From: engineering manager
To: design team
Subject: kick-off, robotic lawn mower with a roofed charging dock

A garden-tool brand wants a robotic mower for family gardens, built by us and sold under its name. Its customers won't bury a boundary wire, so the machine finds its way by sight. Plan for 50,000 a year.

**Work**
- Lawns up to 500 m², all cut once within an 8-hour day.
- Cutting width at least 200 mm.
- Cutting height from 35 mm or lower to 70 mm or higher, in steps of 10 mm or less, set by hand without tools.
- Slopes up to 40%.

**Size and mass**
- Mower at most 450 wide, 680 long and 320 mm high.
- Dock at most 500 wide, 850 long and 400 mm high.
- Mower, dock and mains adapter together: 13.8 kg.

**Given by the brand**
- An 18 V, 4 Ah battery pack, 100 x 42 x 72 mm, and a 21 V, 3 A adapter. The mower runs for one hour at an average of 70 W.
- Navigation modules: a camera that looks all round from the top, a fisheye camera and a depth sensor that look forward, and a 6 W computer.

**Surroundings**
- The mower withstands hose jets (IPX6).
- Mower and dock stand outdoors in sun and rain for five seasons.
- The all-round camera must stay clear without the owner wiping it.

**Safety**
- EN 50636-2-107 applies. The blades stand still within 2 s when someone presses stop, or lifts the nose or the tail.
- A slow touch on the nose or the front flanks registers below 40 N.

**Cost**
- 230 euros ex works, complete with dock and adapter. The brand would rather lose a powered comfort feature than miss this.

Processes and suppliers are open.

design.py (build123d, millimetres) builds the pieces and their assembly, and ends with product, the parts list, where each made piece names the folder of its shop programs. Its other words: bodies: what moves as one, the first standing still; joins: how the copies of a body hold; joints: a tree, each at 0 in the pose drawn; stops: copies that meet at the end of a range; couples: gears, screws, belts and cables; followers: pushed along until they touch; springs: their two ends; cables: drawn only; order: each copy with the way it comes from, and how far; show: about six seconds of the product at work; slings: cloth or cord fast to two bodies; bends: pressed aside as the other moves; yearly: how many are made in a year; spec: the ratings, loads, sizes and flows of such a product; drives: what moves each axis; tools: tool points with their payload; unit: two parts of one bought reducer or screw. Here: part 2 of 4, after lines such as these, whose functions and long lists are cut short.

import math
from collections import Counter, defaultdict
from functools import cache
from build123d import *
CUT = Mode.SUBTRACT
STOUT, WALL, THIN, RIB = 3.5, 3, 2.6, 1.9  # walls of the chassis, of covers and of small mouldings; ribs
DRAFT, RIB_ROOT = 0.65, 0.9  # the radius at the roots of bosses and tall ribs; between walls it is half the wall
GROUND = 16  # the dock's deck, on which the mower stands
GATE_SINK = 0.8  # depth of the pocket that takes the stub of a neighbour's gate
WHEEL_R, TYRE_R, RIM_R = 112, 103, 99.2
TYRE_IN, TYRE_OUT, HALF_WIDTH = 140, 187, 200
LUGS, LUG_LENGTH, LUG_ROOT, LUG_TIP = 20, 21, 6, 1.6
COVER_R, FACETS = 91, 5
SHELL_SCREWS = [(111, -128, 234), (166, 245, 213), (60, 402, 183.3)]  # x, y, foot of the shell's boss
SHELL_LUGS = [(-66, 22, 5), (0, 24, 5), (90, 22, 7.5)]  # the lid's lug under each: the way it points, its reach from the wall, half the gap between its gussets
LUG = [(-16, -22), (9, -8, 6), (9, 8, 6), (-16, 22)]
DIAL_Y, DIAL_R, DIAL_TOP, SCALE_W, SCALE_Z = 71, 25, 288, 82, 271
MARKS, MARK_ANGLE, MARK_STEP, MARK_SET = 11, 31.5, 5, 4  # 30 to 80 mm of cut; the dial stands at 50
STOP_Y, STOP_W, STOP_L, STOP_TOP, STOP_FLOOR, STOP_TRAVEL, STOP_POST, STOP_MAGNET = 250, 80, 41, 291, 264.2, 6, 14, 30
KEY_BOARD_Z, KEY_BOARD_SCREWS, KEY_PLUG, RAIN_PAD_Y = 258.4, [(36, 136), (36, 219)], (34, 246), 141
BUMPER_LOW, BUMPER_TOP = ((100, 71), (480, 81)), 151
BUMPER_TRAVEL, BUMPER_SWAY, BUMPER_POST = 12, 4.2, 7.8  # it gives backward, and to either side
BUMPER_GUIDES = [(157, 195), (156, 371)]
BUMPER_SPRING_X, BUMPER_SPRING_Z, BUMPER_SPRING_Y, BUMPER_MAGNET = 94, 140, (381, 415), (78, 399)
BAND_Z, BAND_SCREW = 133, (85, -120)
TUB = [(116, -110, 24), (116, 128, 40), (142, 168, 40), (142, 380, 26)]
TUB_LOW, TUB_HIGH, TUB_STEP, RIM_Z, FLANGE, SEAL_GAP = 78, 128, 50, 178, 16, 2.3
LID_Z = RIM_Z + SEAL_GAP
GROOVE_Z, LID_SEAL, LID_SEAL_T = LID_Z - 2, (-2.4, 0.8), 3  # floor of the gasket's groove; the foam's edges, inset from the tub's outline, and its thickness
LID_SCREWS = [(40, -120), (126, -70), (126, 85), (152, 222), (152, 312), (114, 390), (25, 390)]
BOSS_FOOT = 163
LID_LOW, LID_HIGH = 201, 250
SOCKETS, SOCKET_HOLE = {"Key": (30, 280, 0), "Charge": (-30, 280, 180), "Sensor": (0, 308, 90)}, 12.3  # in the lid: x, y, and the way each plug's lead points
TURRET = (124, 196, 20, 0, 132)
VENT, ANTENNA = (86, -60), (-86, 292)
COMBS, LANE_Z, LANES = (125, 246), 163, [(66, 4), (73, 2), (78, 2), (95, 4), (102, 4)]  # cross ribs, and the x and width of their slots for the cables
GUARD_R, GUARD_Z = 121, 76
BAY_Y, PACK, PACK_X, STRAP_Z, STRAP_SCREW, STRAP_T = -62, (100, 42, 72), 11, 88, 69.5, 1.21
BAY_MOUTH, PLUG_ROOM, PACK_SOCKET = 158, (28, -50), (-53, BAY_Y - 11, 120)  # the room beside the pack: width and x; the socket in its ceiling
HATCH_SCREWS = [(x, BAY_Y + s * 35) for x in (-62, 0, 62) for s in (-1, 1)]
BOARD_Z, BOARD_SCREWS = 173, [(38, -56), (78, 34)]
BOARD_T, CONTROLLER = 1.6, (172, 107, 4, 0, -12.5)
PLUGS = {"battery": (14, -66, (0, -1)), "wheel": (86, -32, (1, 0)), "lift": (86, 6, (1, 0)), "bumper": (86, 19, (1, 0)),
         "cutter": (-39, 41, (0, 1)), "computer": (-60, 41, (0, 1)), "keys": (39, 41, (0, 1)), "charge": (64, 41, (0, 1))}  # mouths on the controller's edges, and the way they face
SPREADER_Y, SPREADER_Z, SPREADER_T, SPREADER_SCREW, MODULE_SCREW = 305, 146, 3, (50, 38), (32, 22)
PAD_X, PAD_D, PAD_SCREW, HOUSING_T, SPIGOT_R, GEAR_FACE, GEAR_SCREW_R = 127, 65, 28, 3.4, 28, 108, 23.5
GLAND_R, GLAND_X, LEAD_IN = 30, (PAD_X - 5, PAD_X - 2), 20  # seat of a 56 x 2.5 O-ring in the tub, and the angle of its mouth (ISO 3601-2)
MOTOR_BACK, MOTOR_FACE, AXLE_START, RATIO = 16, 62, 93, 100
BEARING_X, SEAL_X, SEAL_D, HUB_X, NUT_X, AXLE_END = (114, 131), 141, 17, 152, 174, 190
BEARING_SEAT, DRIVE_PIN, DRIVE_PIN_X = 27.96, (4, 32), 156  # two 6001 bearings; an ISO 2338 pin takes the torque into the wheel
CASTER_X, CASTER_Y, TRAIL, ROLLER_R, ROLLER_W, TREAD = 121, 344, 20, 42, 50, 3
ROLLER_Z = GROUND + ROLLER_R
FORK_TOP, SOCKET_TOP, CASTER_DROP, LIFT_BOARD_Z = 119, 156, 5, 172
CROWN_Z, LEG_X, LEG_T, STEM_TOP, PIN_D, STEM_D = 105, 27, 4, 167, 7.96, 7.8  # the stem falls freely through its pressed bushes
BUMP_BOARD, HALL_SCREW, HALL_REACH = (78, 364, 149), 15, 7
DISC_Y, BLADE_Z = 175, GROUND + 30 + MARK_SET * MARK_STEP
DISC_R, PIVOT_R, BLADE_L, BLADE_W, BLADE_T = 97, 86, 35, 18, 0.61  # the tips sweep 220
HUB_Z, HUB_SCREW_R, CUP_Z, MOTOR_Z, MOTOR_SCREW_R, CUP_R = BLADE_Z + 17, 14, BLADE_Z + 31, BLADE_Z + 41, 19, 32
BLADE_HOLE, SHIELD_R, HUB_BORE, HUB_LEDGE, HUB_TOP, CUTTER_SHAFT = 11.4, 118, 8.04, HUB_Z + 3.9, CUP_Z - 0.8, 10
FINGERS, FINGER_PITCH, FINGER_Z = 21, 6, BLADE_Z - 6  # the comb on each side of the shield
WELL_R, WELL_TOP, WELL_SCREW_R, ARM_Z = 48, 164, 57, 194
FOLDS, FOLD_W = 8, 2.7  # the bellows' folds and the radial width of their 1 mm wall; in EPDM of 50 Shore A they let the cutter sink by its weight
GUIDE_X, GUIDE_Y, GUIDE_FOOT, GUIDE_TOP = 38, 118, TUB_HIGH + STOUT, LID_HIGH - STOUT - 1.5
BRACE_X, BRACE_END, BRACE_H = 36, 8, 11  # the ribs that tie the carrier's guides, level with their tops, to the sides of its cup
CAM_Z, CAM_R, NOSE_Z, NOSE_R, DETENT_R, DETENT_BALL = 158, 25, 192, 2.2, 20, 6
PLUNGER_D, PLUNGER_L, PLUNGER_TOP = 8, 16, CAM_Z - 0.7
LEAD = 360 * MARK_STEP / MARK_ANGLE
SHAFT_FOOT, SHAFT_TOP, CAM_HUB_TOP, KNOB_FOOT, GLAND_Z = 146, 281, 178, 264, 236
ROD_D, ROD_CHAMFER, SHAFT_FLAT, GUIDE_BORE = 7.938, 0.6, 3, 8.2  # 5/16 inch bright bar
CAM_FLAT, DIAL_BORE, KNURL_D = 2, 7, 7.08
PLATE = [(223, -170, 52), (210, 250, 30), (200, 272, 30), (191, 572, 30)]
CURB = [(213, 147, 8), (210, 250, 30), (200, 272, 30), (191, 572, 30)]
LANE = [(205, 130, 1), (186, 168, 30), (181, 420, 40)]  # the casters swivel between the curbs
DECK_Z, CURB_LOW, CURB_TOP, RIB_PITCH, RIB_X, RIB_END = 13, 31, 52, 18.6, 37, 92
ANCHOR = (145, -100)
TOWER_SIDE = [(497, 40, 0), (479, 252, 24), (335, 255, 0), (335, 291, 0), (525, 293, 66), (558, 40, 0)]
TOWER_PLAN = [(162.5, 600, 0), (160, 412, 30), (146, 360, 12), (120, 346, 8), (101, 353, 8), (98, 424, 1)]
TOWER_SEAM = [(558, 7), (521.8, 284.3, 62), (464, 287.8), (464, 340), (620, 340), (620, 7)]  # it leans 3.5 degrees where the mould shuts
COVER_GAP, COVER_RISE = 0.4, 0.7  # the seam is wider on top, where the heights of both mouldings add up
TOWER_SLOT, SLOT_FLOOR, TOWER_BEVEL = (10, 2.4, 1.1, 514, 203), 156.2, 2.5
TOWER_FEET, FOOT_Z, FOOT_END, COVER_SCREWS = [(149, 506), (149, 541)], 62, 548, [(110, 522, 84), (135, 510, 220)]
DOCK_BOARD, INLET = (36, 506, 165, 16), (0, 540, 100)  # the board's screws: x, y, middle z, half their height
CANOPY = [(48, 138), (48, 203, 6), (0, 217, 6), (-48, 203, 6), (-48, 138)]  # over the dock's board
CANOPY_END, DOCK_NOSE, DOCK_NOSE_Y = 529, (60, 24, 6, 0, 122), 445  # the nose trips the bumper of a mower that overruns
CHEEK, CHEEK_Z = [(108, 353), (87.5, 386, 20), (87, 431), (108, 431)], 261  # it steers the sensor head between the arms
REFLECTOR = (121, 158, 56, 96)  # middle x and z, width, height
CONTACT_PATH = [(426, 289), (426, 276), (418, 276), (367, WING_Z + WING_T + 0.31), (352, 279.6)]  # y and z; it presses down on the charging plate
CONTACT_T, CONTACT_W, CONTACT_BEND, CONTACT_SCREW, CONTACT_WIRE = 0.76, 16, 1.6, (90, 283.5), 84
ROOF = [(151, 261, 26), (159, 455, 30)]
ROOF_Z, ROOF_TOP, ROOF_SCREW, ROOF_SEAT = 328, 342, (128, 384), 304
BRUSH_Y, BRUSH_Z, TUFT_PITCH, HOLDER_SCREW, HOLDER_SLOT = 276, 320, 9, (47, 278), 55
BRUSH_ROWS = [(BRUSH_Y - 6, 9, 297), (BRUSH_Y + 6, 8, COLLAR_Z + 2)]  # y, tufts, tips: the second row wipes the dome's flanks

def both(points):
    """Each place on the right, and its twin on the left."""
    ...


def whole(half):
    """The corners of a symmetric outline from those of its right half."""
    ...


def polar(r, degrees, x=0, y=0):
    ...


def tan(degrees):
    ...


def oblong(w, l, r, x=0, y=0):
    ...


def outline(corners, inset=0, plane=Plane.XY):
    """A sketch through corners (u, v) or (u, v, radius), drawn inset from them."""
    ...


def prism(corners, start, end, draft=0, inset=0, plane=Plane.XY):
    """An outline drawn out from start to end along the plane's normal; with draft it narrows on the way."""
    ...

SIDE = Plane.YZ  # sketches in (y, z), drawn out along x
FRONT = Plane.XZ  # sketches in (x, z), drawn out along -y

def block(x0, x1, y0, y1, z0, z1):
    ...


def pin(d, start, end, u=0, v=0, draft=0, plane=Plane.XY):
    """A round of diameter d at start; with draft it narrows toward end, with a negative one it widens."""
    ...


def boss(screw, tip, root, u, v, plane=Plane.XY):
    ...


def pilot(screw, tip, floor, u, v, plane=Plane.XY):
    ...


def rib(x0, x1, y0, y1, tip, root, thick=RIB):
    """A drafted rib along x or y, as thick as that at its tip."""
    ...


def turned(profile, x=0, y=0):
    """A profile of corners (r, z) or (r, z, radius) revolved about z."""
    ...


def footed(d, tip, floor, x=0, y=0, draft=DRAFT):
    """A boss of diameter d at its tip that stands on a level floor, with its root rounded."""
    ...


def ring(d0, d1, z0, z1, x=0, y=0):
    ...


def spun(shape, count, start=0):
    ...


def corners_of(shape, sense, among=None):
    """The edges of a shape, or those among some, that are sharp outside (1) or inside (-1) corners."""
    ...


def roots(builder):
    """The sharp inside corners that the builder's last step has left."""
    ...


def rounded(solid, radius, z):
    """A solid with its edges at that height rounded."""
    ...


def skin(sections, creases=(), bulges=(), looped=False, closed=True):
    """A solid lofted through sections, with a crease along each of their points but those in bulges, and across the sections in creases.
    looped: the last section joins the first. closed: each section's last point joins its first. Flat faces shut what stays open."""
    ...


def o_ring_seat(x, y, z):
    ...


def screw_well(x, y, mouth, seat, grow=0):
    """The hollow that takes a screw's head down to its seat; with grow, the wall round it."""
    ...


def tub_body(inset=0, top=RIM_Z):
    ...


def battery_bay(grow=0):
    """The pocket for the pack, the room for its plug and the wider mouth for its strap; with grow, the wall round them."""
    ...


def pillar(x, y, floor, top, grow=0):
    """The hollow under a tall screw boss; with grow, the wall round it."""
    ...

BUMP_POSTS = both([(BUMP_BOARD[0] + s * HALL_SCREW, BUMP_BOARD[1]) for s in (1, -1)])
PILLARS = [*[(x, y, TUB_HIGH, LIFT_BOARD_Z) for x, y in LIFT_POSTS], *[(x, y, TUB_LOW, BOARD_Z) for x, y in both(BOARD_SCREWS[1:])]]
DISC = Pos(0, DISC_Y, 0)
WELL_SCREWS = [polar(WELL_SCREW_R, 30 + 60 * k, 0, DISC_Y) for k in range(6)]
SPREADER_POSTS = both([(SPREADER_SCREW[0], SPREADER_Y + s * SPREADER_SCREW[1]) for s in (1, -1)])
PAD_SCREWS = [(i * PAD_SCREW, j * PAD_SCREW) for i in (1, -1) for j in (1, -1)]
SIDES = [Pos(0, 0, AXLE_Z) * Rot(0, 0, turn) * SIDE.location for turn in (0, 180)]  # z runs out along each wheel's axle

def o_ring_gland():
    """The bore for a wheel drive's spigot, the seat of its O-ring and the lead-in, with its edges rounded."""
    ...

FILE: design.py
def make_tub():
    floor, edge, roof = TUB_HIGH + STOUT, whole(TUB), STRAP_Z + PACK[2] + WALL
    rim_bosses = both([*LID_SCREWS, BAND_SCREW])
    with BuildPart() as tub:
        add([tub_body(), prism(edge, RIM_Z - WALL, RIM_Z, inset=-FLANGE)])
        fillet(roots(tub), STOUT / 2)
        guard = turned([(GUARD_R, floor - 1), (GUARD_R + 0.6, GUARD_Z), (GUARD_R + 2.5, GUARD_Z), (GUARD_R + 3.1, floor - 1)], 0, DISC_Y)
        add(guard & prism([(70, floor), (80, GUARD_Z - 1), (320, GUARD_Z - 1), (320, floor)], -130, 130, plane=SIDE))  # guard wall round the cutter
        add([pin(15.4, FORK_TOP + 1, floor - 1, x, CASTER_Y, -1) for x in (CASTER_X, -CASTER_X)])
        fillet(corners_of(tub.part, -1), 1.2)
        add([shape.moved(place) for place in SIDES for shape in (pin(PAD_D, PAD_X, 112.5, draft=-1), *[boss(4.2, PAD_X, 113, u, v) for u, v in PAD_SCREWS])])  # seats of the wheel drives
        fillet(roots(tub), RIB_ROOT)
        add([prism(edge, RIM_Z, LID_Z, inset=-4.6), *[boss(4.2, BOSS_FOOT, LID_Z, x, y) for x, y in rim_bosses]])
        fillet(roots(tub).filter_by_position(Axis.Z, BOSS_FOOT, RIM_Z - 1), RIB_ROOT)
        add(tub_body(STOUT, LID_Z + 1), mode=CUT)
        fillet(roots(tub), STOUT / 2)
        for x in (BUMPER_SPRING_X, -BUMPER_SPRING_X):
            add([pin(13, -BUMPER_SPRING_Y[0], -378, x, BUMPER_SPRING_Z, 0, FRONT), pin(8.4, -380, -392, x, BUMPER_SPRING_Z, 1, FRONT)])
        for x, y in both(BUMPER_GUIDES):  # an ear over each of the bumper's posts, and a fin that braces it and keeps the bumper down
            add([pin(24, RIM_Z - WALL, RIM_Z, x, y), rib(x - math.copysign(25, x), x + math.copysign(10, x), y, y, BUMPER_TOP + 0.5, RIM_Z - 1) - tub_body(WALL / 2)])
        add(prism(edge, GROOVE_Z, LID_Z + 1, inset=-2.9) - prism(edge, RIM_Z - 1, LID_Z + 2, inset=1.3), mode=CUT)  # groove of the gasket
        add([pin(4.4, -393, -379, x, BUMPER_SPRING_Z, 0.5, FRONT) for x in (BUMPER_SPRING_X, -BUMPER_SPRING_X)], mode=CUT)
        add([shape.moved(place) for place in SIDES for shape in (o_ring_gland(), *[pilot(4.2, PAD_X, 115, u, v) for u, v in PAD_SCREWS])], mode=CUT)
        add([shape for x, y in both(BUMPER_GUIDES) for shape in (pin(10.6, BUMPER_TOP + 0.5, RIM_Z - 1, x, y, -DRAFT), pin(BUMPER_POST, BUMPER_TOP - WALL, BUMPER_TOP + 1, x, y))])  # the bumper slides on their washers
        add([pilot(4.2, BOSS_FOOT, RIM_Z - WALL, x, y) for x, y in both([BAND_SCREW])], mode=CUT)
        add([pilot(4.2, LID_Z, BOSS_FOOT, x, y) for x, y in both(LID_SCREWS)] + [pilot(4.2, BUMPER_TOP - WALL, RIM_Z, x, y) for x, y in both(BUMPER_GUIDES)], mode=CUT)
        add([*battery_bay(WALL), pin(2 * WELL_R + 6, WELL_TOP, floor - 1, 0, DISC_Y, -1)])
        fillet(roots(tub).filter_by(lambda root: root.center().Z < TUB_LOW + STOUT + 0.1 or root.center().Y > TUB_STEP), WALL / 2)
        add([rib(s * 62, s * 150, y, y, top, floor - 1) & tub_body(WALL / 2) for s in (1, -1) for y, top in ((88, 155), (185, 155), (300, 155), *[(y, LANE_Z + 5) for y in COMBS])])
        fillet(roots(tub), RIB_ROOT)
        add([pin(13, floor + 11, floor - 1, x, GUIDE_Y, -1) for x in (GUIDE_X, -GUIDE_X)] + [pin(15.4, SOCKET_TOP, floor - 1, x, CASTER_Y, -DRAFT) for x in (CASTER_X, -CASTER_X)]
            + [pin(13, CAM_Z, floor - 1, 0, DIAL_Y, -DRAFT), pin(13, PLUNGER_TOP, floor - 1, DETENT_R, DIAL_Y, -DRAFT)] + [boss(3.5, SPREADER_Z, floor - 1, x, y) for x, y in SPREADER_POSTS])
        fillet(roots(tub), RIB_ROOT)
        ribs = [rib(x, x, TUB_STEP - 4, 390, floor + 11, TUB_LOW + 1) for x, in both([(62,), (104,)])] + [rib(-150, 150, 357, 357, floor + 11, floor - 1)]
        ribs += [rib(x, x, -120, TUB_STEP, TUB_LOW + 21, TUB_LOW + 1) for x, in both([(22,), (62,), (92,)])] + [rib(-120, 120, y, y, TUB_LOW + 21, TUB_LOW + 1) for y in (-14, 18)]
        add([each & tub_body(WALL / 2) for each in ribs])
        add([prism(oblong(d + 0.3, 20, d / 2 + 0.14, x, LANE_Z + 9.85 - d / 2), -y - 2, -y + 2, plane=FRONT) for x, d in both(LANES) for y in COMBS], mode=CUT)
        add([boss(4.2, STRAP_Z + 14, STRAP_Z + 1, x, BAY_Y) for x in (STRAP_SCREW, -STRAP_SCREW)] + [pin(10, TUB_LOW + 12.5, TUB_LOW + 1, x, y, -1) for x, y in HATCH_SCREWS])
        add([boss(2.9, BOARD_Z, roof - 1, x, y) for x, y in both(BOARD_SCREWS[:1])])
        add([shape for x, y, low, top in PILLARS for shape in (pillar(x, y, low + 1, top, 2.2), boss(2.9, top, top - 11, x, y))])
        add([boss(2.9, BUMP_BOARD[2], floor - 1, x, y) for x, y in BUMP_POSTS] + [boss(3.5, WELL_TOP, floor - 1, x, y) for x, y in WELL_SCREWS])
        add([DISC * web for web in spun(rib(WELL_R + 2.6, WELL_SCREW_R - 3, 0, 0, WELL_TOP, floor - 1, 2.6), len(WELL_SCREWS), 30)])
        add([prism([(-106, TUB_LOW + 1), (-100, 63), (-92, 63), (-72, TUB_LOW + 1)], -110, 110, plane=SIDE) & rib(x, x, -110, -70, 62, TUB_LOW + 1, 2.2) for x in (99, -99)])  # guard fins
        add([rounded(room, WALL / 2, room.bounding_box().max.Z) for room in battery_bay()] + [pillar(x, y, low, top) for x, y, low, top in PILLARS], mode=CUT)
        add([pilot(4.2, STRAP_Z, STRAP_Z + 14, x, BAY_Y) for x in (STRAP_SCREW, -STRAP_SCREW)] + [pin(5, TUB_LOW, TUB_LOW + 10, x, y) for x, y in HATCH_SCREWS], mode=CUT)
        add([pin(SOCKET_HOLE, PACK_SOCKET[2], PACK_SOCKET[2] + WALL, *PACK_SOCKET[:2])] + [pilot(2.9, BOARD_Z, roof - 0.3, x, y) for x, y in both(BOARD_SCREWS[:1])], mode=CUT)
        add([pilot(2.9, top, top - 10, x, y) for x, y, _, top in PILLARS] + [pilot(2.9, BUMP_BOARD[2], floor - 0.3, x, y) for x, y in BUMP_POSTS], mode=CUT)
        add([pilot(3.5, SPREADER_Z, floor - 0.3, x, y) for x, y in SPREADER_POSTS] + [pilot(3.5, WELL_TOP, WELL_TOP - 13, x, y) for x, y in WELL_SCREWS], mode=CUT)
        add([pin(2.8, WELL_TOP - 16, TUB_HIGH, x, y, -1) for x, y in WELL_SCREWS], mode=CUT)
        add([pin(2 * WELL_R, WELL_TOP, TUB_HIGH - 1, 0, DISC_Y, -1)] + [pin(ROD_D - 0.08, floor, floor + 12, x, GUIDE_Y) for x in (GUIDE_X, -GUIDE_X)], mode=CUT)
        add([pin(ROD_D + 0.25, floor, CAM_Z, 0, DIAL_Y)] + [pin(9.96, 110, 170, x, CASTER_Y) for x in (CASTER_X, -CASTER_X)], mode=CUT)
        seat = PLUNGER_TOP - PLUNGER_L
        add(turned([(0, floor), (3, floor), (3.15, seat), (PLUNGER_D / 2 - 0.04, seat), (PLUNGER_D / 2 - 0.04, PLUNGER_TOP - 0.6), (PLUNGER_D / 2 + 0.4, PLUNGER_TOP), (0, PLUNGER_TOP)], DETENT_R, DIAL_Y), mode=CUT)
    return tub.part


def lid_body(inset=0, foot=LID_Z):
    return [prism(whole(TUB), foot, LID_LOW - inset, 3, inset), prism(oblong(*TURRET), LID_LOW - 6, LID_HIGH - inset, 2, inset)]


def shell_lugs():
    """Each lug under a screw of the shell, with two gussets back to the lid's wall."""
    deck, shapes = LID_Z + WALL, []
    for (x, y, z), (way, reach, half) in zip(SHELL_SCREWS, SHELL_LUGS):
        back = -reach - 3
        edge = [(back, LID_LOW), (-4, z - 3), (0, z - 3), (0, deck - 1)] if z > LID_LOW else [(back, LID_LOW), (-reach + 1, LID_LOW), (5, deck + 1), (5, deck - 1)]
        gussets = [rib(back, edge[-1][0] - 1, v, v, max(z, LID_LOW), deck - 1) & prism([*edge, (back, deck - 1)], -20, 20, plane=FRONT) for v in (half, -half)]
        shapes += [Pos(s * x, y) * Rot(0, 0, 90 + s * (way - 90)) * shape for s in (1, -1) for shape in (prism(LUG, LID_Z, deck), *gussets)]
    return shapes


def make_lid():
    deck, roof = LID_Z + WALL, LID_HIGH - STOUT
    wells = [at for at in both(SHELL_SCREWS) if at[2] > deck + 1]
    with BuildPart() as lid:
        add([*lid_body(), prism(whole(TUB), LID_Z, deck, inset=-FLANGE)])
        fillet(roots(lid), STOUT / 2)
        add(shell_lugs())
        add([screw_well(x, y, deck - 1, z - WALL, 2.2).fuse(pin(13.8, z - 1, z, x, y)) for x, y, z in wells])
        add(lid_body(STOUT, LID_Z - 1), mode=CUT)
        fillet(roots(lid).filter_by_position(Axis.Z, LID_LOW - STOUT - 0.1, LID_HIGH), STOUT / 2)
        add([pin(13, GLAND_Z, roof + 1, 0, DIAL_Y, -1)] + [pin(13, roof - 7, roof + 1, x, GUIDE_Y, -1) for x in (GUIDE_X, -GUIDE_X)])
        fillet(roots(lid), RIB_ROOT)
        ribs = [(-half, half, y, y) for half, y in ((112, -95), (138, 255), (138, 335))] + [(x, x, -106, 376) for x, in both([(66,), (106,)])]
        add([rib(*ends, LID_LOW - 8, LID_LOW - 2) for ends in ribs])
        add([rib(*ends, GLAND_Z + 1.5, roof + 1) for ends in ((-57.3, 57.3, DIAL_Y, DIAL_Y), (0, 0, 38.5, DIAL_Y))])  # they carry the detent's push on the dial shaft
        add([screw_well(x, y, LID_Z - 1, z - WALL) for x, y, z in wells] + [pin(4.6, LID_Z - 1, z + 1, x, y) for x, y, z in both(SHELL_SCREWS)], mode=CUT)
        add([pin(4.6, LID_Z - 1, deck + 1, x, y) for x, y in both(LID_SCREWS)], mode=CUT)
        add([pin(SOCKET_HOLE, LID_LOW - 5, LID_LOW + 2, *at[:2]) for at in (*SOCKETS.values(), VENT)], mode=CUT)
        add([pin(ROD_D + 0.2, GLAND_Z - 1, LID_HIGH + 1, 0, DIAL_Y)] + [pin(ROD_D + 0.15, roof - 8, roof, x, GUIDE_Y) for x in (GUIDE_X, -GUIDE_X)], mode=CUT)
        add([turned([(0, z - 1), (5.6, z - 1), (3.8, z + 0.8), (0, z + 0.8)], x, y) for x, y, z in ((0, DIAL_Y, GLAND_Z), (GUIDE_X, GUIDE_Y, roof - 7), (-GUIDE_X, GUIDE_Y, roof - 7))], mode=CUT)  # lead-ins
    return lid.part


def make_lid_gasket():
    with BuildPart() as gasket:
        extrude(outline(whole(TUB), LID_SEAL[0]), LID_SEAL_T)
        extrude(outline(whole(TUB), LID_SEAL[1]), LID_SEAL_T, mode=CUT)
    return gasket.part


HATCH, HATCH_SEAL, HATCH_SEAL_T = oblong(BAY_MOUTH + 22, 84, 9), (oblong(BAY_MOUTH + 14, 59, 9), oblong(BAY_MOUTH + 2, 47, 3)), 3
HATCH_Z = TUB_LOW - 2


def make_hatch():
    screws = [(x, y - BAY_Y) for x, y in HATCH_SCREWS]
    with BuildPart() as hatch:
        add([prism(HATCH, 2, -THIN, 3)])
        add(prism(HATCH, 0, 3, inset=2.2), mode=CUT)
        add([pin(8.4, 2, -1, x, y, -2) for x, y in screws] + [rib(x, x, -19, 19, 4.5, -1) for x in (-40, -14, 14, 40)])
        add([pin(4.5, -4, 3, x, y) for x, y in screws], mode=CUT)
    return hatch.part


def make_hatch_gasket():
    with BuildPart() as gasket:
        extrude(outline(HATCH_SEAL[0]), HATCH_SEAL_T)
        extrude(outline(HATCH_SEAL[1]), HATCH_SEAL_T, mode=CUT)
    return gasket.part


STRAP = oblong(2 * STRAP_SCREW + 16, 18, 4)


def make_battery_strap():
    with BuildPart() as strap:
        extrude(outline(STRAP), STRAP_T)
        add([pin(4.5, -1, 3, x, 0) for x in (STRAP_SCREW, -STRAP_SCREW)], mode=CUT)
    return strap.part


MODULE_POSTS = [(i * MODULE_SCREW[0], j * MODULE_SCREW[1]) for i in (1, -1) for j in (1, -1)]
MODULE_Z = 8


def make_heat_spreader():
    with BuildPart() as spreader:
        add(prism(oblong(2 * SPREADER_SCREW[0] + 14, 2 * SPREADER_SCREW[1] + 14, 6), 0, SPREADER_T, 3))
        add([prism(oblong(3.4, 84, 1.6, 7 * k, 0), 0, -13, 3) for k in range(-6, 7)])
        add([pin(6.4, MODULE_Z, 2, u, v, -3) for u, v in MODULE_POSTS])
        add([pin(2.6, MODULE_Z, 0, u, v, 1) for u, v in MODULE_POSTS] + [pin(4.2, SPREADER_T, 0, x, y - SPREADER_Y, 2) for x, y in SPREADER_POSTS], mode=CUT)
    return spreader.part


def board(corners, holes, pegs=()):
    with BuildPart() as blank:
        extrude(outline(corners), BOARD_T)
        add([pin(3.2, -1, 3, *at) for at in holes] + [pin(3, -1, 3, *at) for at in pegs], mode=CUT)
    return blank.part


KEY_NOTCH = (25, 235)
KEY_BOARD = whole([(43, 128, 3), (43, 259.6, 2), (KEY_NOTCH[0], 259.6, 2), (*KEY_NOTCH, 2)])
HALL_BOARD, DOCK_PCB = (2 * HALL_SCREW + 9, 22, 2), (2 * DOCK_BOARD[0] + 10, 2 * DOCK_BOARD[3] + 12, 3)
PEG = (4.6, 2.36)  # pegs of an eight-pole Micro-Fit 3.0 socket: behind its mouth, and to each side
HALL_HOLES = both([(HALL_SCREW, 0)])
DOCK_HOLES = both([(DOCK_BOARD[0], s * DOCK_BOARD[3]) for s in (1, -1)])


def make_controller_board():
    (x, y, _), (u, v, _) = PLUGS["wheel"], PLUGS["cutter"]
    pegs = [at for s in (1, -1) for at in (*both([(x - PEG[0], y + s * PEG[1])]), (u + s * PEG[1], v - PEG[0]))]
    return board(oblong(*CONTROLLER), both(BOARD_SCREWS), pegs)


def make_key_board():
    return board(KEY_BOARD, both(KEY_BOARD_SCREWS))


def make_hall_board():
    return board(oblong(*HALL_BOARD), HALL_HOLES)


def make_dock_board():
    return board(oblong(*DOCK_PCB), DOCK_HOLES)


# ---------------------------------------------------------------- wheel drives; z is the distance from the mower's middle

GEAR_SCREWS = [polar(GEAR_SCREW_R, 90 + 120 * k) for k in range(3)]


def make_axle_housing():
    (inner, outer), seat = BEARING_X, BEARING_SEAT / 2
    with BuildPart() as housing:
        add(prism(oblong(2 * PAD_SCREW + 16, 2 * PAD_SCREW + 16, 9), PAD_X, PAD_X + HOUSING_T))
        add(turned([(SPIGOT_R - 2.5, PAD_X), (SPIGOT_R - 2.2, GEAR_FACE), (SPIGOT_R - 0.9, GEAR_FACE), (SPIGOT_R - 0.2, GEAR_FACE + 1.5), (SPIGOT_R, GLAND_X[1] - 4), (SPIGOT_R, GLAND_X[1], 0.3),
                    (GLAND_R - 0.3, GLAND_X[1]), (GLAND_R - 0.2, PAD_X)]))  # its shoulder pushes the O-ring past the tub's lead-in
        fillet([edge for edge in roots(housing) if edge.radius > SPIGOT_R], 0.6)
        add([pin(33, inner - 1, PAD_X, draft=-1), pin(35, SEAL_X + 8, PAD_X + 1, draft=-DRAFT)] + [boss(2.9, GEAR_FACE, PAD_X, u, v) for u, v in GEAR_SCREWS])
        fillet([edge for edge in roots(housing) if edge.center().Z > PAD_X - 0.1], HOUSING_T / 2)
        add(spun(prism([(16.5, PAD_X + 2), (32, PAD_X + 2), (16.5, SEAL_X + 4)], -2, 2, plane=FRONT) & rib(0, 40, 0, 0, SEAL_X + 5, PAD_X), 4))  # gussets
        add(turned([(0, inner - 1), (14.6, inner - 1), (seat, inner - 0.2), (seat, inner + 8), (12.9, inner + 8), (12.75, PAD_X + HOUSING_T / 2), (12.9, outer), (seat, outer),
                    (seat, outer + 8), (14.4, SEAL_X), (14.89, SEAL_X), (14.98, SEAL_X + 7.2), (15.6, SEAL_X + 8), (0, SEAL_X + 8)]), mode=CUT)  # seats of two 6001 bearings and a 17 x 30 x 7 seal
        add([pilot(2.9, GEAR_FACE, PAD_X, u, v) for u, v in GEAR_SCREWS] + [pin(4.6, PAD_X - 1, PAD_X + 5, u, v) for u, v in PAD_SCREWS], mode=CUT)
    return housing.part


AXLE_GROOVE = (BEARING_X[0] - 1.1, BEARING_X[0], 11.5)  # DIN 471, 12 x 1
AXLE_PROFILE = [(4.4, AXLE_START), (4.98, AXLE_START + 0.6), (4.98, GEAR_FACE + 0.5), (5.4, GEAR_FACE + 0.5), (6, GEAR_FACE + 1.5), (6, BEARING_X[1] + 8),
                (SEAL_D / 2 - 1.2, BEARING_X[1] + 8), (SEAL_D / 2, BEARING_X[1] + 11.3),  # the 20 degree lead-in of DIN 3760 for the seal's lip
                (SEAL_D / 2, HUB_X - 1.5), (SEAL_D / 2 - 0.5, HUB_X), (5.98, HUB_X), (5.98, NUT_X - 0.7), (5.4, NUT_X - 0.1), (4, NUT_X - 0.1), (4, AXLE_END - 0.8), (3.2, AXLE_END)]
DRIVE_FLAT, PIN_HOLE, THREAD_END = 4, DRIVE_PIN[0] - 0.03, NUT_X + 2


def make_wheel_axle():
    with BuildPart() as axle:
        add(turned([(0, AXLE_START), *AXLE_PROFILE, (0, AXLE_END)]))
        add(ring(AXLE_GROOVE[2], 14, *AXLE_GROOVE[:2]), mode=CUT)
        add([block(-8, 8, DRIVE_FLAT, 8, AXLE_START - 1, GEAR_FACE + 0.3), pin(PIN_HOLE, -8, 8, 0, DRIVE_PIN_X, 0, SIDE)], mode=CUT)
    return axle.part


SEAT_R, SEAT_TOP = 89.5, TYRE_OUT - 3
CATCHES, CATCH_W = 4, 8  # on the cover's skirt


def make_wheel():
    web = NUT_X - STOUT
    with BuildPart() as wheel:
        add(turned([(0, HUB_X), (9.6, HUB_X), (9.9, web), (SEAT_R + 2.6, web), (SEAT_R + 2.8, SEAT_TOP - 3), (RIM_R - 3.2, SEAT_TOP - 3), (RIM_R - 2.6, TYRE_IN), (RIM_R + 0.3, TYRE_IN),
                    (RIM_R - 0.3, SEAT_TOP), (SEAT_R - 0.2, SEAT_TOP), (SEAT_R - 0.9, SEAT_TOP - 2.4), (SEAT_R - 0.9, SEAT_TOP - 3.6), (SEAT_R, SEAT_TOP - 3.8), (SEAT_R - 0.1, NUT_X), (0, NUT_X)]))
        for root, start in ((9, 0), (40, 18)):  # spokes and ring ribs
            sections = [outline(oblong(RIM_R - 2 - root, t, 0, (RIM_R - 2 + root) / 2, 0), 0, Plane.XY.offset(z)).outer_wire() for t, z in ((1.8, HUB_X + 1), (2.5, SEAT_TOP - 2))]
            add(spun(Solid.make_loft(sections, True) - pin(2 * SEAT_R + 3, web + 1, SEAT_TOP), 10, start))
        add([turned([(r - 0.9, HUB_X + 1), (r + 0.9, HUB_X + 1), (r + 1.15, web), (r - 1.15, web)]) for r in (40, 68)])
        slot = oblong(DRIVE_PIN[1] + 1, DRIVE_PIN[0] + 0.3, 0.6)  # for the drive pin
        add(prism(slot, HUB_X, web + 1, -DRAFT, -WALL))
        add([pin(12.1, HUB_X - 1, NUT_X + 1), prism(slot, HUB_X, web, DRAFT)], mode=CUT)
    return wheel.part


def make_tyre():
    def lug(z0, z1):
        return prism([(TYRE_R - 1, -LUG_ROOT / 2 - 0.2), (WHEEL_R, -LUG_TIP / 2), (WHEEL_R, LUG_TIP / 2), (TYRE_R - 1, LUG_ROOT / 2 + 0.2)], z0, z1) & pin(2 * WHEEL_R, TYRE_IN, TYRE_OUT)
    middle = (TYRE_IN + TYRE_OUT) / 2
    with BuildPart() as tyre:
        add(turned([(RIM_R + 0.3, TYRE_IN), (TYRE_R - 0.5, TYRE_IN), (TYRE_R, middle), (TYRE_R - 0.5, TYRE_OUT, 1), (COVER_R + 0.6, TYRE_OUT), (COVER_R + 0.5, SEAT_TOP), (RIM_R - 0.3, SEAT_TOP)]))
        add(spun(lug(TYRE_OUT - LUG_LENGTH - 0.8, TYRE_OUT - 0.8), LUGS) + spun(lug(TYRE_IN + 1, TYRE_IN + 1 + LUG_LENGTH), LUGS, 180 / LUGS))
    return tyre.part


def cover_face(depth=0, skirt=None):
    """The wheel cover down to depth under its domed, faceted face."""
    low = SEAT_TOP if skirt is None else skirt
    edge = COVER_R - depth * 2
    dome = turned([(0, low), (edge, low), (edge - 0.15, TYRE_OUT - depth * 0.6), (84 - depth * 0.4, 191.5 - depth), (24, HALF_WIDTH - depth, 150), (0, HALF_WIDTH - depth)])
    corners = [Vector(20, 0, HALF_WIDTH + 0.2 - depth), Vector(82, 0, 186.5 - depth), Vector(*polar(82, 62), 192.8 - depth)]
    floor = Plane(corners[0], z_dir=(corners[1] - corners[0]).cross(corners[2] - corners[0]))
    sector = prism([(14, 0), (120, 0), polar(120, 68), polar(14, 68)], 180, 205, -2, 0.3 - depth) & pin(2 * (81.5 + depth), 180, 205, draft=-2)
    pocket = sector.split(floor)
    if not depth:  # the fine grooves beside each facet's step
        grooves = [prism([(r, 1), (r + 1.4, 1), (r + 1.4, (r - 24) * 0.42), (r, (r - 24) * 0.42)], 180, 205) for r in range(33, 79, 3)]
        pocket = pocket.fuse(*[groove.split(floor.offset(-0.35)) for groove in grooves])
    for facet in spun(pocket, FACETS, -13):
        dome -= facet
    return dome


def make_wheel_cover():
    neck, crest, foot = SEAT_R - 1.1, SEAT_R - 0.3, SEAT_TOP - 8
    bead = turned([(87, foot), (88.1, foot), (crest, SEAT_TOP - 5), (crest, SEAT_TOP - 4.5), (neck, SEAT_TOP - 3.4), (87, SEAT_TOP - 3.4)])
    catch = bead & prism([(86, -CATCH_W / 2 - 2), (crest, -CATCH_W / 2), (crest + 1, 0), (crest, CATCH_W / 2), (86, CATCH_W / 2 + 2)], foot, SEAT_TOP)
    with BuildPart() as cover:
        add(cover_face())
        add(cover_face(2.4, SEAT_TOP - 1), mode=CUT)
        add(turned([(86.4, SEAT_TOP + 1), (86.6, foot), (88.1, foot), (neck, SEAT_TOP - 5), (neck, SEAT_TOP + 1)]))  # the skirt centres it in the wheel
        add(spun(catch, CATCHES))  # they snap behind the wheel's lip, and their sloped backs let the cover be prised off
    return cover.part


# ---------------------------------------------------------------- casters; the origin lies on the swivel's axis

FORK_SIDE = [(13.1, CROWN_Z + 6), (-TRAIL - 13, CROWN_Z + 6), (-TRAIL - 11, ROLLER_Z - 11, 10), (-TRAIL + 8, ROLLER_Z - 11, 10), (12.9, CROWN_Z - 8)]


def make_caster_fork():
    top, wide = CROWN_Z + 3.6, LEG_X + LEG_T
    with BuildPart() as fork:
        add(prism([(-wide, ROLLER_Z - 12), (wide, ROLLER_Z - 12), (wide - 0.6, top, 4), (0.6 - wide, top, 4)], -20, 40, plane=FRONT))
        add(prism([(-LEG_X - 0.2, 40), (LEG_X + 0.2, 40), (LEG_X - 0.5, CROWN_Z, 1.5), (0.5 - LEG_X, CROWN_Z, 1.5)], -20, 40, plane=FRONT), mode=CUT)
        add(prism(FORK_SIDE, -40, 40, plane=SIDE), mode=Mode.INTERSECT)
        add([pin(15, FORK_TOP, top - 1, draft=-1)] + [prism([(s * 6, top - 1), (s * 25, top - 1), (s * 6, FORK_TOP - 2)], -1.1, 1.1, plane=FRONT) for s in (1, -1)])
        add([pin(STEM_D, CROWN_Z - 1, FORK_TOP + 1), pin(8.1, -40, 40, -TRAIL, ROLLER_Z, 0, SIDE)], mode=CUT)
    return fork.part

def roller_profile(inset):
    half, r = ROLLER_W / 2, ROLLER_R - TREAD
    return [(0, 0), (r - inset, 0), (r - 0.9 - inset, 12 - inset / 4, 25 - inset), (r - 9 - inset * 0.55, half - inset), (27, half - inset), (17, half - 3 - inset), (0, half - 3 - inset)]


def make_roller_tread():
    half = ROLLER_W / 2
    with BuildPart() as tread:
        add(turned([(ROLLER_R, 0), (ROLLER_R - 0.9, 12, 28), (ROLLER_R - 6, half, 7), (ROLLER_R - TREAD - 9, half), *roller_profile(0)[2:0:-1]]))
    return tread.part


def make_roller_half():
    side = ROLLER_W / 2 - 3
    with BuildPart() as half:
        add(turned(roller_profile(0)))
        add(turned(roller_profile(WALL)), mode=CUT)
        add(pin(27.4, 0, side - 1, draft=-0.7))
        add(turned([(0, -1), (9.8, -1), (9.6, side - 7), (10.88, side - 7), (10.88, side - 4.1), (10.93, side - 0.5), (11.5, side), (0, side)]), mode=CUT)  # seat of a 608 bearing
    return half.part


CLIP_GROOVE = (7, 0.95)  # DIN 6799, size 7


def pin_profile(d, length):
    r = d / 2
    return [(0, -2.5), (5.6, -2.5), (6, -2.1), (6, 0), (r, 0), (r, length - 0.8), (r - 0.6, length), (0, length)]


def headed_pin(d, length, groove):
    with BuildPart() as part:
        add(turned(pin_profile(d, length)))
        add(ring(CLIP_GROOVE[0], 10, groove, groove + CLIP_GROOVE[1]), mode=CUT)
    return part.part


STEM_GROOVE, PIN_GROOVE = SOCKET_TOP + 1 + CASTER_DROP - CROWN_Z, 2 * (LEG_X + LEG_T) + 0.1
PIN_LENGTH = PIN_GROOVE + 3.4


def make_caster_stem():
    return headed_pin(STEM_D, STEM_TOP - CROWN_Z, STEM_GROOVE)


def make_caster_pin():
    return headed_pin(PIN_D, PIN_LENGTH, PIN_GROOVE)


CAP_TOP = LIFT_BOARD_Z - SOCKET_TOP - 0.4  # the lift board keeps the cap on


def make_stem_cap():
    with BuildPart() as cap:
        add(turned([(0, CAP_TOP), (8.8, CAP_TOP, 1.5), (9.1, -6), (7.55, -6), (7.55, CAP_TOP - 1.1), (0, CAP_TOP - 1.1)]))
    return cap.part


# ---------------------------------------------------------------- cutter and lift; the origin lies on the disc's axis

MOTOR_SCREWS = [polar(MOTOR_SCREW_R, 45 + 90 * k) for k in range(4)]
HUB_SCREWS = [polar(HUB_SCREW_R, 30 + 120 * k) for k in range(3)]
PIVOT_ANGLES = [90 + 120 * k for k in range(3)]
ARM_TOP, ROD_Y, NOSE_Y = ARM_Z + 3, GUIDE_Y - DISC_Y, DIAL_Y - DISC_Y


def cup_body(inset=0):
    return pin(2 * (CUP_R - inset), CUP_Z + inset, ARM_TOP, draft=-1)


def make_motor_carrier():
    keel = whole([(NOSE_R - 0.2, ARM_TOP + 9), (NOSE_R, ARM_Z + 1.5), (NOSE_R, NOSE_Z - NOSE_R, NOSE_R - 0.01)])
    with BuildPart() as carrier:
        add([cup_body(), prism(whole([(14, NOSE_Y + CAM_R + 3, 3), (GUIDE_X + 10, ROD_Y - 8, 9), (38, 38, 34)]), ARM_Z, ARM_TOP)])
        add([shape for x in (GUIDE_X, -GUIDE_X) for shape in (pin(13, ARM_Z - 29, ARM_Z + 1, x, ROD_Y, -DRAFT), pin(13, ARM_TOP + BRACE_H, ARM_Z + 1, x, ROD_Y, -1))])
        add([rib(0, 0, NOSE_Y + CAM_R + 6, -CUP_R - 4, ARM_TOP + 9, ARM_Z + 1, 2.4), rib(6 - GUIDE_X, GUIDE_X - 6, ROD_Y, ROD_Y, ARM_TOP + 9, ARM_Z + 1)])
        add([rib(x, x, ROD_Y + 6, BRACE_END, ARM_TOP + BRACE_H, ARM_Z + 1, WALL) for x in (BRACE_X, -BRACE_X)])
        fillet(corners_of(carrier.part, -1), THIN / 2)
        add(prism(keel, -NOSE_Y - 18, -NOSE_Y - CAM_R - 3, plane=FRONT))  # the nose that rides on the cam
        add(prism(keel[:2] + keel[-2:], -NOSE_Y - CAM_R - 3, -NOSE_Y - CAM_R - 7, plane=FRONT))  # its root runs on into the rib
        add(cup_body(THIN), mode=CUT)
        fillet(roots(carrier), THIN / 2)
        add([footed(26.4, MOTOR_Z - 0.5, CUP_Z + THIN, draft=1)] + [footed(9.6, MOTOR_Z, CUP_Z + THIN, u, v, 1) for u, v in MOTOR_SCREWS])
        add([o_ring_seat(u, v, MOTOR_Z) for u, v in MOTOR_SCREWS], mode=CUT)
        add([pin(7, CUP_Z, CUP_Z + GATE_SINK, x, 0, 10) for x in (MOTOR_SCREW_R, -MOTOR_SCREW_R)], mode=CUT)  # room for the stub of the shield's gate, either way round
        add([pin(21.95, CUP_Z + 2, MOTOR_Z), pin(12, CUP_Z - 1, MOTOR_Z)] + [pin(4.5, CUP_Z - 1, MOTOR_Z + 1, u, v) for u, v in MOTOR_SCREWS], mode=CUT)  # seat of a 10 x 22 x 7 seal
        add([pin(GUIDE_BORE, ARM_Z - 30, ARM_TOP + 12, x, ROD_Y) for x in (GUIDE_X, -GUIDE_X)], mode=CUT)
    return carrier.part


def bellows_line():
    """The middle of the bellows' wall, from the carrier's cup up to the tub's well."""
    low = CUP_Z + 5
    pitch = (WELL_TOP - 4 - low) / (2 * FOLDS - 1)
    return [(36, CUP_Z - 0.3), *[((36, 45.5)[k % 2], low + k * pitch) for k in range(2 * FOLDS)], (45.5, WELL_TOP + 0.7)]


def make_bellows():
    line, top = bellows_line(), CUP_Z + 0.15  # its lip is squeezed to 1 between cup and shield
    outer = [(r + FOLD_W / 2 if 0 < k < len(line) - 1 else r + 0.7, z) for k, (r, z) in enumerate(line)]
    inner = [(r - FOLD_W / 2 if 0 < k < len(line) - 1 else r - 0.7, z) for k, (r, z) in enumerate(line)]
    with BuildPart() as bellows:
        add(turned([(26, top), (26, top - 1.3), (36.7, top - 1.3), *outer[1:-1], (46.2, WELL_TOP), (52, WELL_TOP), (52, WELL_TOP + 1.5), (44.8, WELL_TOP + 1.5), *inner[-2:0:-1], (35.3, top)]))
    return bellows.part


def make_bellows_ring():
    ears = [(x, y - DISC_Y) for x, y in WELL_SCREWS]
    with BuildPart() as clamp:
        add([ring(90, 108, 1.2, 4), turned([(49.4, 3), (52.4, 3), (52.2, 9), (49.6, 9)])] + [shape for u, v in ears for shape in (pin(11, 1.2, 4, u, v), pin(8, 0, 2, u, v))])
        add([pin(4, -1, 5, u, v) for u, v in ears], mode=CUT)
    return clamp.part


SHIELD_Z = CUP_Z - 1 - THIN


def shield_line(depth):
    return [(50 - depth * 0.1, CUP_Z - 1 - depth, 20), (96 - depth * 0.1, BLADE_Z + 17 - depth, 20), (SHIELD_R - 0.6 - depth, BLADE_Z + 16 - depth, 6 - depth), (SHIELD_R - depth, BLADE_Z + 2)]


def make_blade_shield():
    with BuildPart() as shield:
        add(turned([(11, SHIELD_Z), (11, CUP_Z), (25, CUP_Z), (25.2, CUP_Z - 1), *shield_line(0), *shield_line(THIN)[::-1]]))
        finger = prism(oblong(THIN - 0.3, 6, 0.6, SHIELD_R - THIN / 2), BLADE_Z + 2.5, FINGER_Z, 1.5)  # the combs come down past the blades at every height of cut
        add([finger.rotate(Axis.Z, side + FINGER_PITCH * (k - (FINGERS - 1) / 2)) for side in (0, 180) for k in range(FINGERS)])
        add([pin(4.5, 85, 100, u, v) for u, v in MOTOR_SCREWS], mode=CUT)
    return shield.part


def hub_drive(top):
    """The hub's bore with the flat that drives it."""
    return pin(HUB_BORE, top, HUB_Z - 4, draft=-DRAFT) & prism(oblong(20, 20, 0, 0, SHAFT_FLAT + 0.04 - 10), top, HUB_Z - 4, -DRAFT)


def make_disc_hub():
    with BuildPart() as hub:
        add(turned([(0, HUB_Z - 3), (6.4, HUB_Z - 3), (6.5, HUB_Z), (19.5, HUB_Z), (19.3, HUB_Z + 3, 0.8), (7.6, HUB_Z + 3, 1), (7.2, HUB_TOP, 0.6), (0, HUB_TOP)]))
        add([pin(7.6, HUB_Z + 6.5, HUB_Z + 2, u, v, -3) for u, v in HUB_SCREWS])
        add([pin(HUB_BORE, HUB_LEDGE, CUP_Z), hub_drive(HUB_LEDGE)], mode=CUT)
        add([pin(2.9, HUB_Z + 6.5, HUB_Z, u, v, 1) for u, v in HUB_SCREWS], mode=CUT)
    return hub.part


def disc_line(depth):
    return [(36, HUB_Z - depth, 12), (70, BLADE_Z + 5.5 - depth, 12), (DISC_R, BLADE_Z + 5.5 - depth, 1)]


def make_blade_disc():
    pivots = [polar(PIVOT_R, a) for a in PIVOT_ANGLES]
    with BuildPart() as disc:
        add(turned([(6.6, HUB_Z - 3), (6.6, HUB_Z), *disc_line(0), *disc_line(3)[::-1]]))
        add([shape for u, v in pivots for shape in (pin(10, BLADE_Z + 1, BLADE_Z + 3, u, v, -10), pin(10, BLADE_Z + 10.5, BLADE_Z + 4, u, v, -2))])
        add([pin(5, BLADE_Z, BLADE_Z + 11, u, v) for u, v in pivots] + [pin(4, HUB_Z - 4, HUB_Z + 1, u, v) for u, v in HUB_SCREWS], mode=CUT)
    return disc.part


BLADE_BEVEL, BLADE_BORE = 15, 6


def make_blade():
    run, half = BLADE_T / tan(BLADE_BEVEL), BLADE_W / 2
    with BuildPart() as blade:
        add(prism([(-half, 0), (half, 0), (half - run, BLADE_T), (run - half, BLADE_T)], -BLADE_HOLE, BLADE_L - BLADE_HOLE, plane=SIDE))
        add(pin(BLADE_BORE, -1, 2), mode=CUT)
    return blade.part


CAM_RANGE = (-MARK_ANGLE * MARK_SET, MARK_ANGLE * (MARKS - 1 - MARK_SET))  # clockwise from the setting drawn


def ramp_height(degrees):
    return NOSE_Z - NOSE_R / math.cos(math.atan(LEAD / (2 * math.pi * 21))) + LEAD * degrees / 360


def d_bore(play, start, end, draft):
    """A bore for the dial shaft, with its flat toward +y; it widens toward end."""
    return pin(ROD_D + play, start, end, draft=-draft) & prism(oblong(20, 20, 0, 0, CAM_FLAT + play / 2 - 10), start, end, -draft)


def make_height_cam():
    spare = math.degrees(math.asin(NOSE_R / 21))
    first, last, top = CAM_RANGE[0] - spare, CAM_RANGE[1] + spare, ramp_height(CAM_RANGE[1]) + 8
    angles = [first + (last - first) * k / 24 for k in range(25)]
    with BuildPart() as cam:
        add(turned([(0, CAM_Z), (CAM_R + 0.2, CAM_Z), (CAM_R - 0.55, top), (22, top), (21.25, CAM_Z + 3.4, 1.7), (7, CAM_Z + 3.4, 1.7), (6.8, CAM_HUB_TOP), (0, CAM_HUB_TOP)]))
        lean = {angles[0]: -0.8, angles[-1]: 0.2}  # draft of the two end stops
        add(skin([[Vector(-lean.get(a, 0) * (z > top), r, z).rotate(Axis.Z, a) for r, z in ((19, ramp_height(a)), (27, ramp_height(a)), (27, top + 5), (19, top + 5))] for a in angles]), mode=CUT)
        add([d_bore(0.06, CAM_Z + 2.5, end, DRAFT) for end in (CAM_Z - 1, CAM_HUB_TOP + 1)], mode=CUT)
        add([turned([(0, CAM_Z - 0.5), (2.9, CAM_Z - 0.5), (0.5, CAM_Z + 1.9), (0, CAM_Z + 1.9)], *polar(DETENT_R, (k - MARK_SET) * MARK_ANGLE)) for k in range(MARKS)], mode=CUT)  # detents
    return cam.part


SHAFT_GROOVES = [(GLAND_Z - 1.1, GLAND_Z - 0.15, 7), (GLAND_Z + 6, GLAND_Z + 8, 5.7)]  # for a DIN 6799 clip, size 7, and a 5.5 x 1.5 O-ring


def make_dial_shaft():
    with BuildPart() as shaft:
        add([pin(ROD_D, SHAFT_FOOT, KNOB_FOOT), pin(KNURL_D, KNOB_FOOT, SHAFT_TOP)])  # the dial's seat has a straight knurl
        ends = shaft.edges().filter_by(GeomType.CIRCLE).sort_by(Axis.Z)
        chamfer([ends[0], ends[-1]], ROD_CHAMFER)
        add([ring(d, 10, z0, z1) for z0, z1, d in SHAFT_GROOVES], mode=CUT)
        add(block(-6, 6, CAM_FLAT, 6, SHAFT_FOOT - 1, CAM_HUB_TOP), mode=CUT)
    return shaft.part


def make_guide_rod():
    with BuildPart() as guide:
        Cylinder(ROD_D / 2, GUIDE_TOP - GUIDE_FOOT, align=(Align.CENTER, Align.CENTER, Align.MIN))
        chamfer(guide.edges().filter_by(GeomType.CIRCLE), ROD_CHAMFER)
    return guide.part


DETENT_BALL_Z = CAM_Z + 2.4 - DETENT_BALL / 2 * math.sqrt(2)

# Coil springs: wire, outside diameter, fitted and free length, active coils
SPRINGS = {"stop": (0.7, 10.4, STOP_TOP - THIN - STOP_FLOOR, 33, 7), "bumper": (0.9, 11, BUMPER_SPRING_Y[1] - BUMPER_SPRING_Y[0], 44, 9)}


def coil(name):
    wire, outer, fitted, *_ = SPRINGS[name]
    with BuildPart() as spring:
        add(ring(outer - 2 * wire, outer, 0, fitted))
    return spring.part


def make_stop_spring():
    return coil("stop")


def make_bumper_spring():
    return coil("bumper")


# ---------------------------------------------------------------- dock

def deck(inset, levels, foot=0):
    """The dock's plate with its bevelled edge, under a line of (y, z) along its top."""
    plan = whole(PLATE)
    edge = Solid.make_loft([outline(plan, inset * grow + step, Plane.XY.offset(z)).outer_wire() for grow, step, z in ((1, 0.5, foot), (1, 0.8, 6 - inset * 0.4), (1.4, 10.5, 19))], True)
    return edge & prism([(y, z - inset) for y, z in levels] + [(levels[-1][0], foot - 1), (levels[0][0], foot - 1)], -250, 250, plane=SIDE)


DECK_LINE = [(-175, 4), (-128, DECK_Z), (RIB_END - 2, DECK_Z), (RIB_END, GROUND), (600, GROUND)]


@cache
def plate_body(inset=0, foot=0):
    plan = whole(CURB)
    top = [(130, CURB_LOW - inset), (250, CURB_LOW + 2 - inset), (385, CURB_TOP - inset), (600, CURB_TOP - inset), (600, -5), (130, -5)]
    curb = prism(plan, foot, CURB_TOP + 5, 2.5, inset) & prism(top, -250, 250, plane=SIDE)
    return deck(inset, DECK_LINE, foot) + (curb - prism(whole(LANE), CURB_TOP + 6, foot - 1, 8, -4 - inset))


def anchor_cup(x, y, grow=0):
    return turned([(0, 6 - grow), (11 + grow * 0.8, 6 - grow), (14.5 + grow, GROUND + 1), (0, GROUND + 1)], x, y)


def foot_half(y):
    """Half the thickness of the tower's drafted foot."""
    return STOUT / 2 + (FOOT_END - y) * tan(DRAFT)


def make_dock_plate():
    rows = [k * RIB_PITCH for k in range(-8, 5)]
    with BuildPart() as plate:
        add(plate_body())
        add(plate_body(STOUT, -1), mode=CUT)
        tread = deck(-0.4, [(-175, 6.6), (-128, GROUND - 0.4), (600, GROUND - 0.4)], 0.5) - plate_body(WALL / 2, -1)
        for side in (1, -1):
            add([prism([(y - 2.2, 3), (y - 1.1, GROUND + 1), (y + 1.1, GROUND + 1), (y + 2.2, 3)], side * RIB_X, side * 230, plane=SIDE) & tread for y in rows])
            add([prism(oblong(9, 3, 1.4, side * (RIB_X + 6 + 24 * k), -164), 4, 8, 5) for k in range(6)])  # studs on the ramp
        under = [rib(x, x, -170, 580, 0, 60) for x, in both([(22,), (70,), (121,), (165,)])] + [rib(-230, 230, y, y, 0, 60) for y in (-65, 9, 65, 120, 175, 245, 320, 395, 470, 545)]
        add([each & plate_body(WALL / 2, -1) for each in under])
        add([anchor_cup(x, y, WALL) & plate_body(WALL / 2, -1) for x, y in both([ANCHOR])])
        add([cut for x, y in both([ANCHOR]) for cut in (anchor_cup(x, y), pin(14, -1, 10, x, y))], mode=CUT)
        add([boss(4.2, FOOT_Z - foot_half(y - 2), CURB_TOP - 1, x, y) for x, y in both(TOWER_FEET)])
        add([pilot(4.2, FOOT_Z, CURB_TOP - 4, x, y) for x, y in both(TOWER_FEET)], mode=CUT)
        gates = (TOWER_SIDE[0][0] + 1, TOWER_SIDE[-1][0] - 3.7)
        add([prism(oblong(16, 4, 1, 0, y), CURB_TOP, CURB_TOP - GATE_SINK, 5) for y in gates], mode=CUT)  # room for the stubs of the tower's and its cover's gates
    return plate.part


@cache
def tower_body(inset=0, rounder=0):
    """rounder: what is added to the radii at the tips of its arms."""
    plan = [(x, y, r + rounder * (y < PAD_Y - 50)) for x, y, r in TOWER_PLAN]
    return prism(TOWER_SIDE, -200, 200, inset=inset, plane=SIDE) & prism(whole(plan), 35, 300, 1.2, inset)


def tower_wall():
    body = tower_body().solid()
    arches = body.edges().filter_by(lambda edge: abs(edge.center().X) > 150 and edge.center().Y < TOWER_SIDE[0][0] and 100 < edge.center().Z < 200)
    return (body.chamfer(TOWER_BEVEL, None, arches) - tower_body(WALL, WALL)) & block(-200, 200, 300, 600, CURB_TOP, 320)


def reflector_field(side, depth0, depth1, grow=0):
    x, z, w, h = REFLECTOR
    (y0, z0, _), (y1, z1, _) = TOWER_SIDE[:2]
    corners = [(side * (x + i * (w / 2 + grow)), z + j * (h / 2 + grow), r) for i, j, r in ((1, -1, 2), (1, 1, 16), (-1, 1, 2), (-1, -1, 2))]
    return prism(corners, -520, -460, plane=FRONT) & prism([(y0 + depth0, z0), (y1 + depth0, z1), (y1 + depth1, z1), (y0 + depth1, z0)], -200, 200, plane=SIDE)


def dock_nose(inset=0):
    return prism(oblong(*DOCK_NOSE), -DOCK_NOSE_Y - inset, -500, -2, inset, FRONT)


PAD_Y = CONTACT_PATH[0][0]


def make_tower():
    (pad_x, pad_z), pad_y = CONTACT_SCREW, PAD_Y + CONTACT_T / 2
    inside = tower_body(WALL / 2)
    posts = [*[(4.2, x, y, z) for x, y, z in both(COVER_SCREWS)], *[(2.9, x, DOCK_BOARD[1], DOCK_BOARD[2] + z) for x, z in DOCK_HOLES]]
    with BuildPart() as tower:
        add(tower_wall())
        add(prism(TOWER_SEAM, -200, 200, plane=SIDE), mode=CUT)
        fillet(corners_of(tower.part, -1).filter_by(lambda edge: edge.length > 2 * WALL), WALL / 2)
        add([cut for side in (1, -1) for cut in (reflector_field(side, -1, 0.8, 0.4), prism(oblong(*TOWER_SLOT), side * SLOT_FLOOR, side * 200, plane=SIDE))], mode=CUT)
        add(dock_nose() - inside)
        fillet(roots(tower), WALL / 2)
        add(dock_nose(WALL), mode=CUT)
        fillet(roots(tower), WALL / 2)
        hollow = [(x, z - 9 * (z == CANOPY[0][1]), *r) for x, z, *r in CANOPY]
        add((prism(CANOPY, -CANOPY_END, -475, -DRAFT, 0, FRONT) - prism(hollow, -CANOPY_END, -475, DRAFT, 1.5, FRONT)) & inside)  # what enters at the seam runs off past the board
        fillet(roots(tower), RIB_ROOT)
        add([boss(screw, -y, -470, x, z, FRONT) & inside for screw, x, y, z in posts])
        fillet(roots(tower), RIB_ROOT)
        add([pilot(screw, -y, -470, x, z, FRONT) & tower_body(WALL - 0.3) for screw, x, y, z in posts], mode=CUT)
        add([prism(oblong(24, STOUT, 0, x, FOOT_Z), -FOOT_END, -480, -DRAFT, plane=FRONT) & inside for x, in both([(TOWER_FEET[0][0] + 4,)])])  # feet
        fillet(roots(tower), RIB_ROOT)
        add([pin(4.6, FOOT_Z - 4, FOOT_Z + 4, x, y) for x, y in both(TOWER_FEET)], mode=CUT)
        for side in (1, -1):  # seats of the contacts and of the roof
            add([prism(oblong(CONTACT_W + 4, 12, 1, side * pad_x, pad_z), -pad_y + 1, -pad_y - 4, -1, plane=FRONT), boss(3.5, -pad_y - 14, -pad_y - 1, side * pad_x, pad_z, FRONT)])
            add(prism(oblong(CONTACT_W + 0.4, 14, 0, side * pad_x, pad_z), -pad_y, -pad_y + 2, plane=FRONT), mode=CUT)  # two lips keep the contact from turning
            add([pilot(3.5, -pad_y, -pad_y - 14, side * pad_x, pad_z, FRONT), pin(3, -420, -440, side * CONTACT_WIRE, pad_z, 0.5, FRONT)], mode=CUT)
            cheek = prism([(side * u, *rest) for u, *rest in CHEEK], CHEEK_Z - 5, CHEEK_Z + 5) & prism(oblong(40, RIB, 0, side * 100, CHEEK_Z), -350, -432, -DRAFT, plane=FRONT)
            add(cheek - inside)
            fillet(roots(tower), RIB_ROOT)
            x, y = side * ROOF_SCREW[0], ROOF_SCREW[1]
            add(prism(oblong(1.4, 18, 0, x, 285), -420, -345, -DRAFT, plane=FRONT) & inside)  # a rib under the roof's foot
            add(boss(3.5, ROOF_SEAT, 290.5, x, y))
            fillet(roots(tower), RIB_ROOT)
            add(pilot(3.5, ROOF_SEAT, 291.5, x, y), mode=CUT)
    return tower.part


def cover_wells(grow=0):
    return [pin(9.4 + 2 * grow, -y - WALL + grow, -570, x, z, -1, FRONT) for x, y, z in both(COVER_SCREWS)] + [pin(24 + 2 * grow, -INLET[1] - WALL + grow, -570, INLET[0], INLET[2], -2, FRONT)]


def behind_seam(more=0):
    return prism(TOWER_SEAM, -301, 301, inset=COVER_GAP + more, plane=SIDE).moved(Pos(0, 0, COVER_RISE))


def make_tower_cover():
    with BuildPart() as cover:
        add(tower_wall())
        add(behind_seam(), mode=Mode.INTERSECT)
        add([well & tower_body(WALL / 2) for well in cover_wells(WALL)])
        fillet(roots(cover), WALL / 2)
        add(cover_wells() + [pin(4.6, -y + 1, -y - 5, x, z, 0, FRONT) for x, y, z in both(COVER_SCREWS)] + [pin(12.3, -530, -560, INLET[0], INLET[2], 0, FRONT)], mode=CUT)
    return cover.part


def make_reflector(side):
    with BuildPart() as reflector:
        add(reflector_field(side, 0.2, 0.8))
    return reflector.part


def roof_body(inset=0, foot=ROOF_Z):
    return Solid.make_loft([outline(whole(ROOF), step, Plane.XY.offset(z)).outer_wire() for step, z in ((inset, foot), (inset + 0.4, ROOF_TOP - 6 - inset * 0.5), (inset * 0.4 + 11, ROOF_TOP - inset))], True)


def roof_well(x, y, grow=0):
    return pin(7.2 + 2 * grow, ROOF_SEAT + THIN - grow, ROOF_TOP - grow / 2, x, y, -DRAFT)


HOLDER_TOP = ROOF_Z + 2


def roof_foot(x, y):
    """It bears on the tower, ahead of its screw and behind it."""
    plan, under = oblong(30, 80, 14.9, x, y + 16), ROOF_TOP - WALL
    with BuildPart() as foot:
        add([prism(plan, 290, under + 1, -DRAFT) - prism(plan, 289, under + 2, DRAFT, 1.4) - prism(TOWER_SIDE, -200, 200, plane=SIDE), roof_well(x, y, THIN)])
        add(prism(plan, under, under + 1, inset=-2))
        fillet(roots(foot).filter_by_position(Axis.Z, under - 0.1, under + 0.1), RIB_ROOT)
    return foot.part


def make_roof():
    under = ROOF_TOP - WALL
    with BuildPart() as roof:
        add(roof_body())
        add(roof_body(WALL, ROOF_Z - 1), mode=CUT)
        for x, y in both([ROOF_SCREW]):
            add(roof_foot(x, y))
            add([rib(x, x, y - 22.6, y + 54.6, ROOF_SEAT + 1, under + 1, 1.4), rib(x, x, ROOF[0][1] + 12, y - 23.6, ROOF_Z + 1, under + 1)])
            add([roof_well(x, y), pin(4, ROOF_SEAT - 1, ROOF_SEAT + 5, x, y)], mode=CUT)
        add([rib(-144, 144, y, y, under - 6, under + 1) for y in (305, 345)] + [rib(x, x, 273, 443, under - 6, under + 1) for x in (-75, 0, 75)])
        add([boss(3.5, HOLDER_TOP, under + 1, x, y) for x, y in both([HOLDER_SCREW])])
        add([pilot(3.5, HOLDER_TOP, under, x, y) for x, y in both([HOLDER_SCREW])], mode=CUT)
    return roof.part


HOLDER, TUFT_D = oblong(131, 26, 6, 0, BRUSH_Y + 2), 4.4
TUFTS = [((k - (count - 1) / 2) * TUFT_PITCH, y, tip) for y, count, tip in BRUSH_ROWS for k in range(count)]
BRUSH_BACK = oblong(2 * max(TUFTS)[0] + TUFT_D + 1, BRUSH_ROWS[1][0] - BRUSH_ROWS[0][0] + TUFT_D, 1, 0, BRUSH_Y)


def holder_slots():
    return [prism(oblong(4, 40, 0, x, BRUSH_Y), HOLDER_TOP - THIN, BRUSH_Z - 1, -3) for x in (HOLDER_SLOT, -HOLDER_SLOT)]
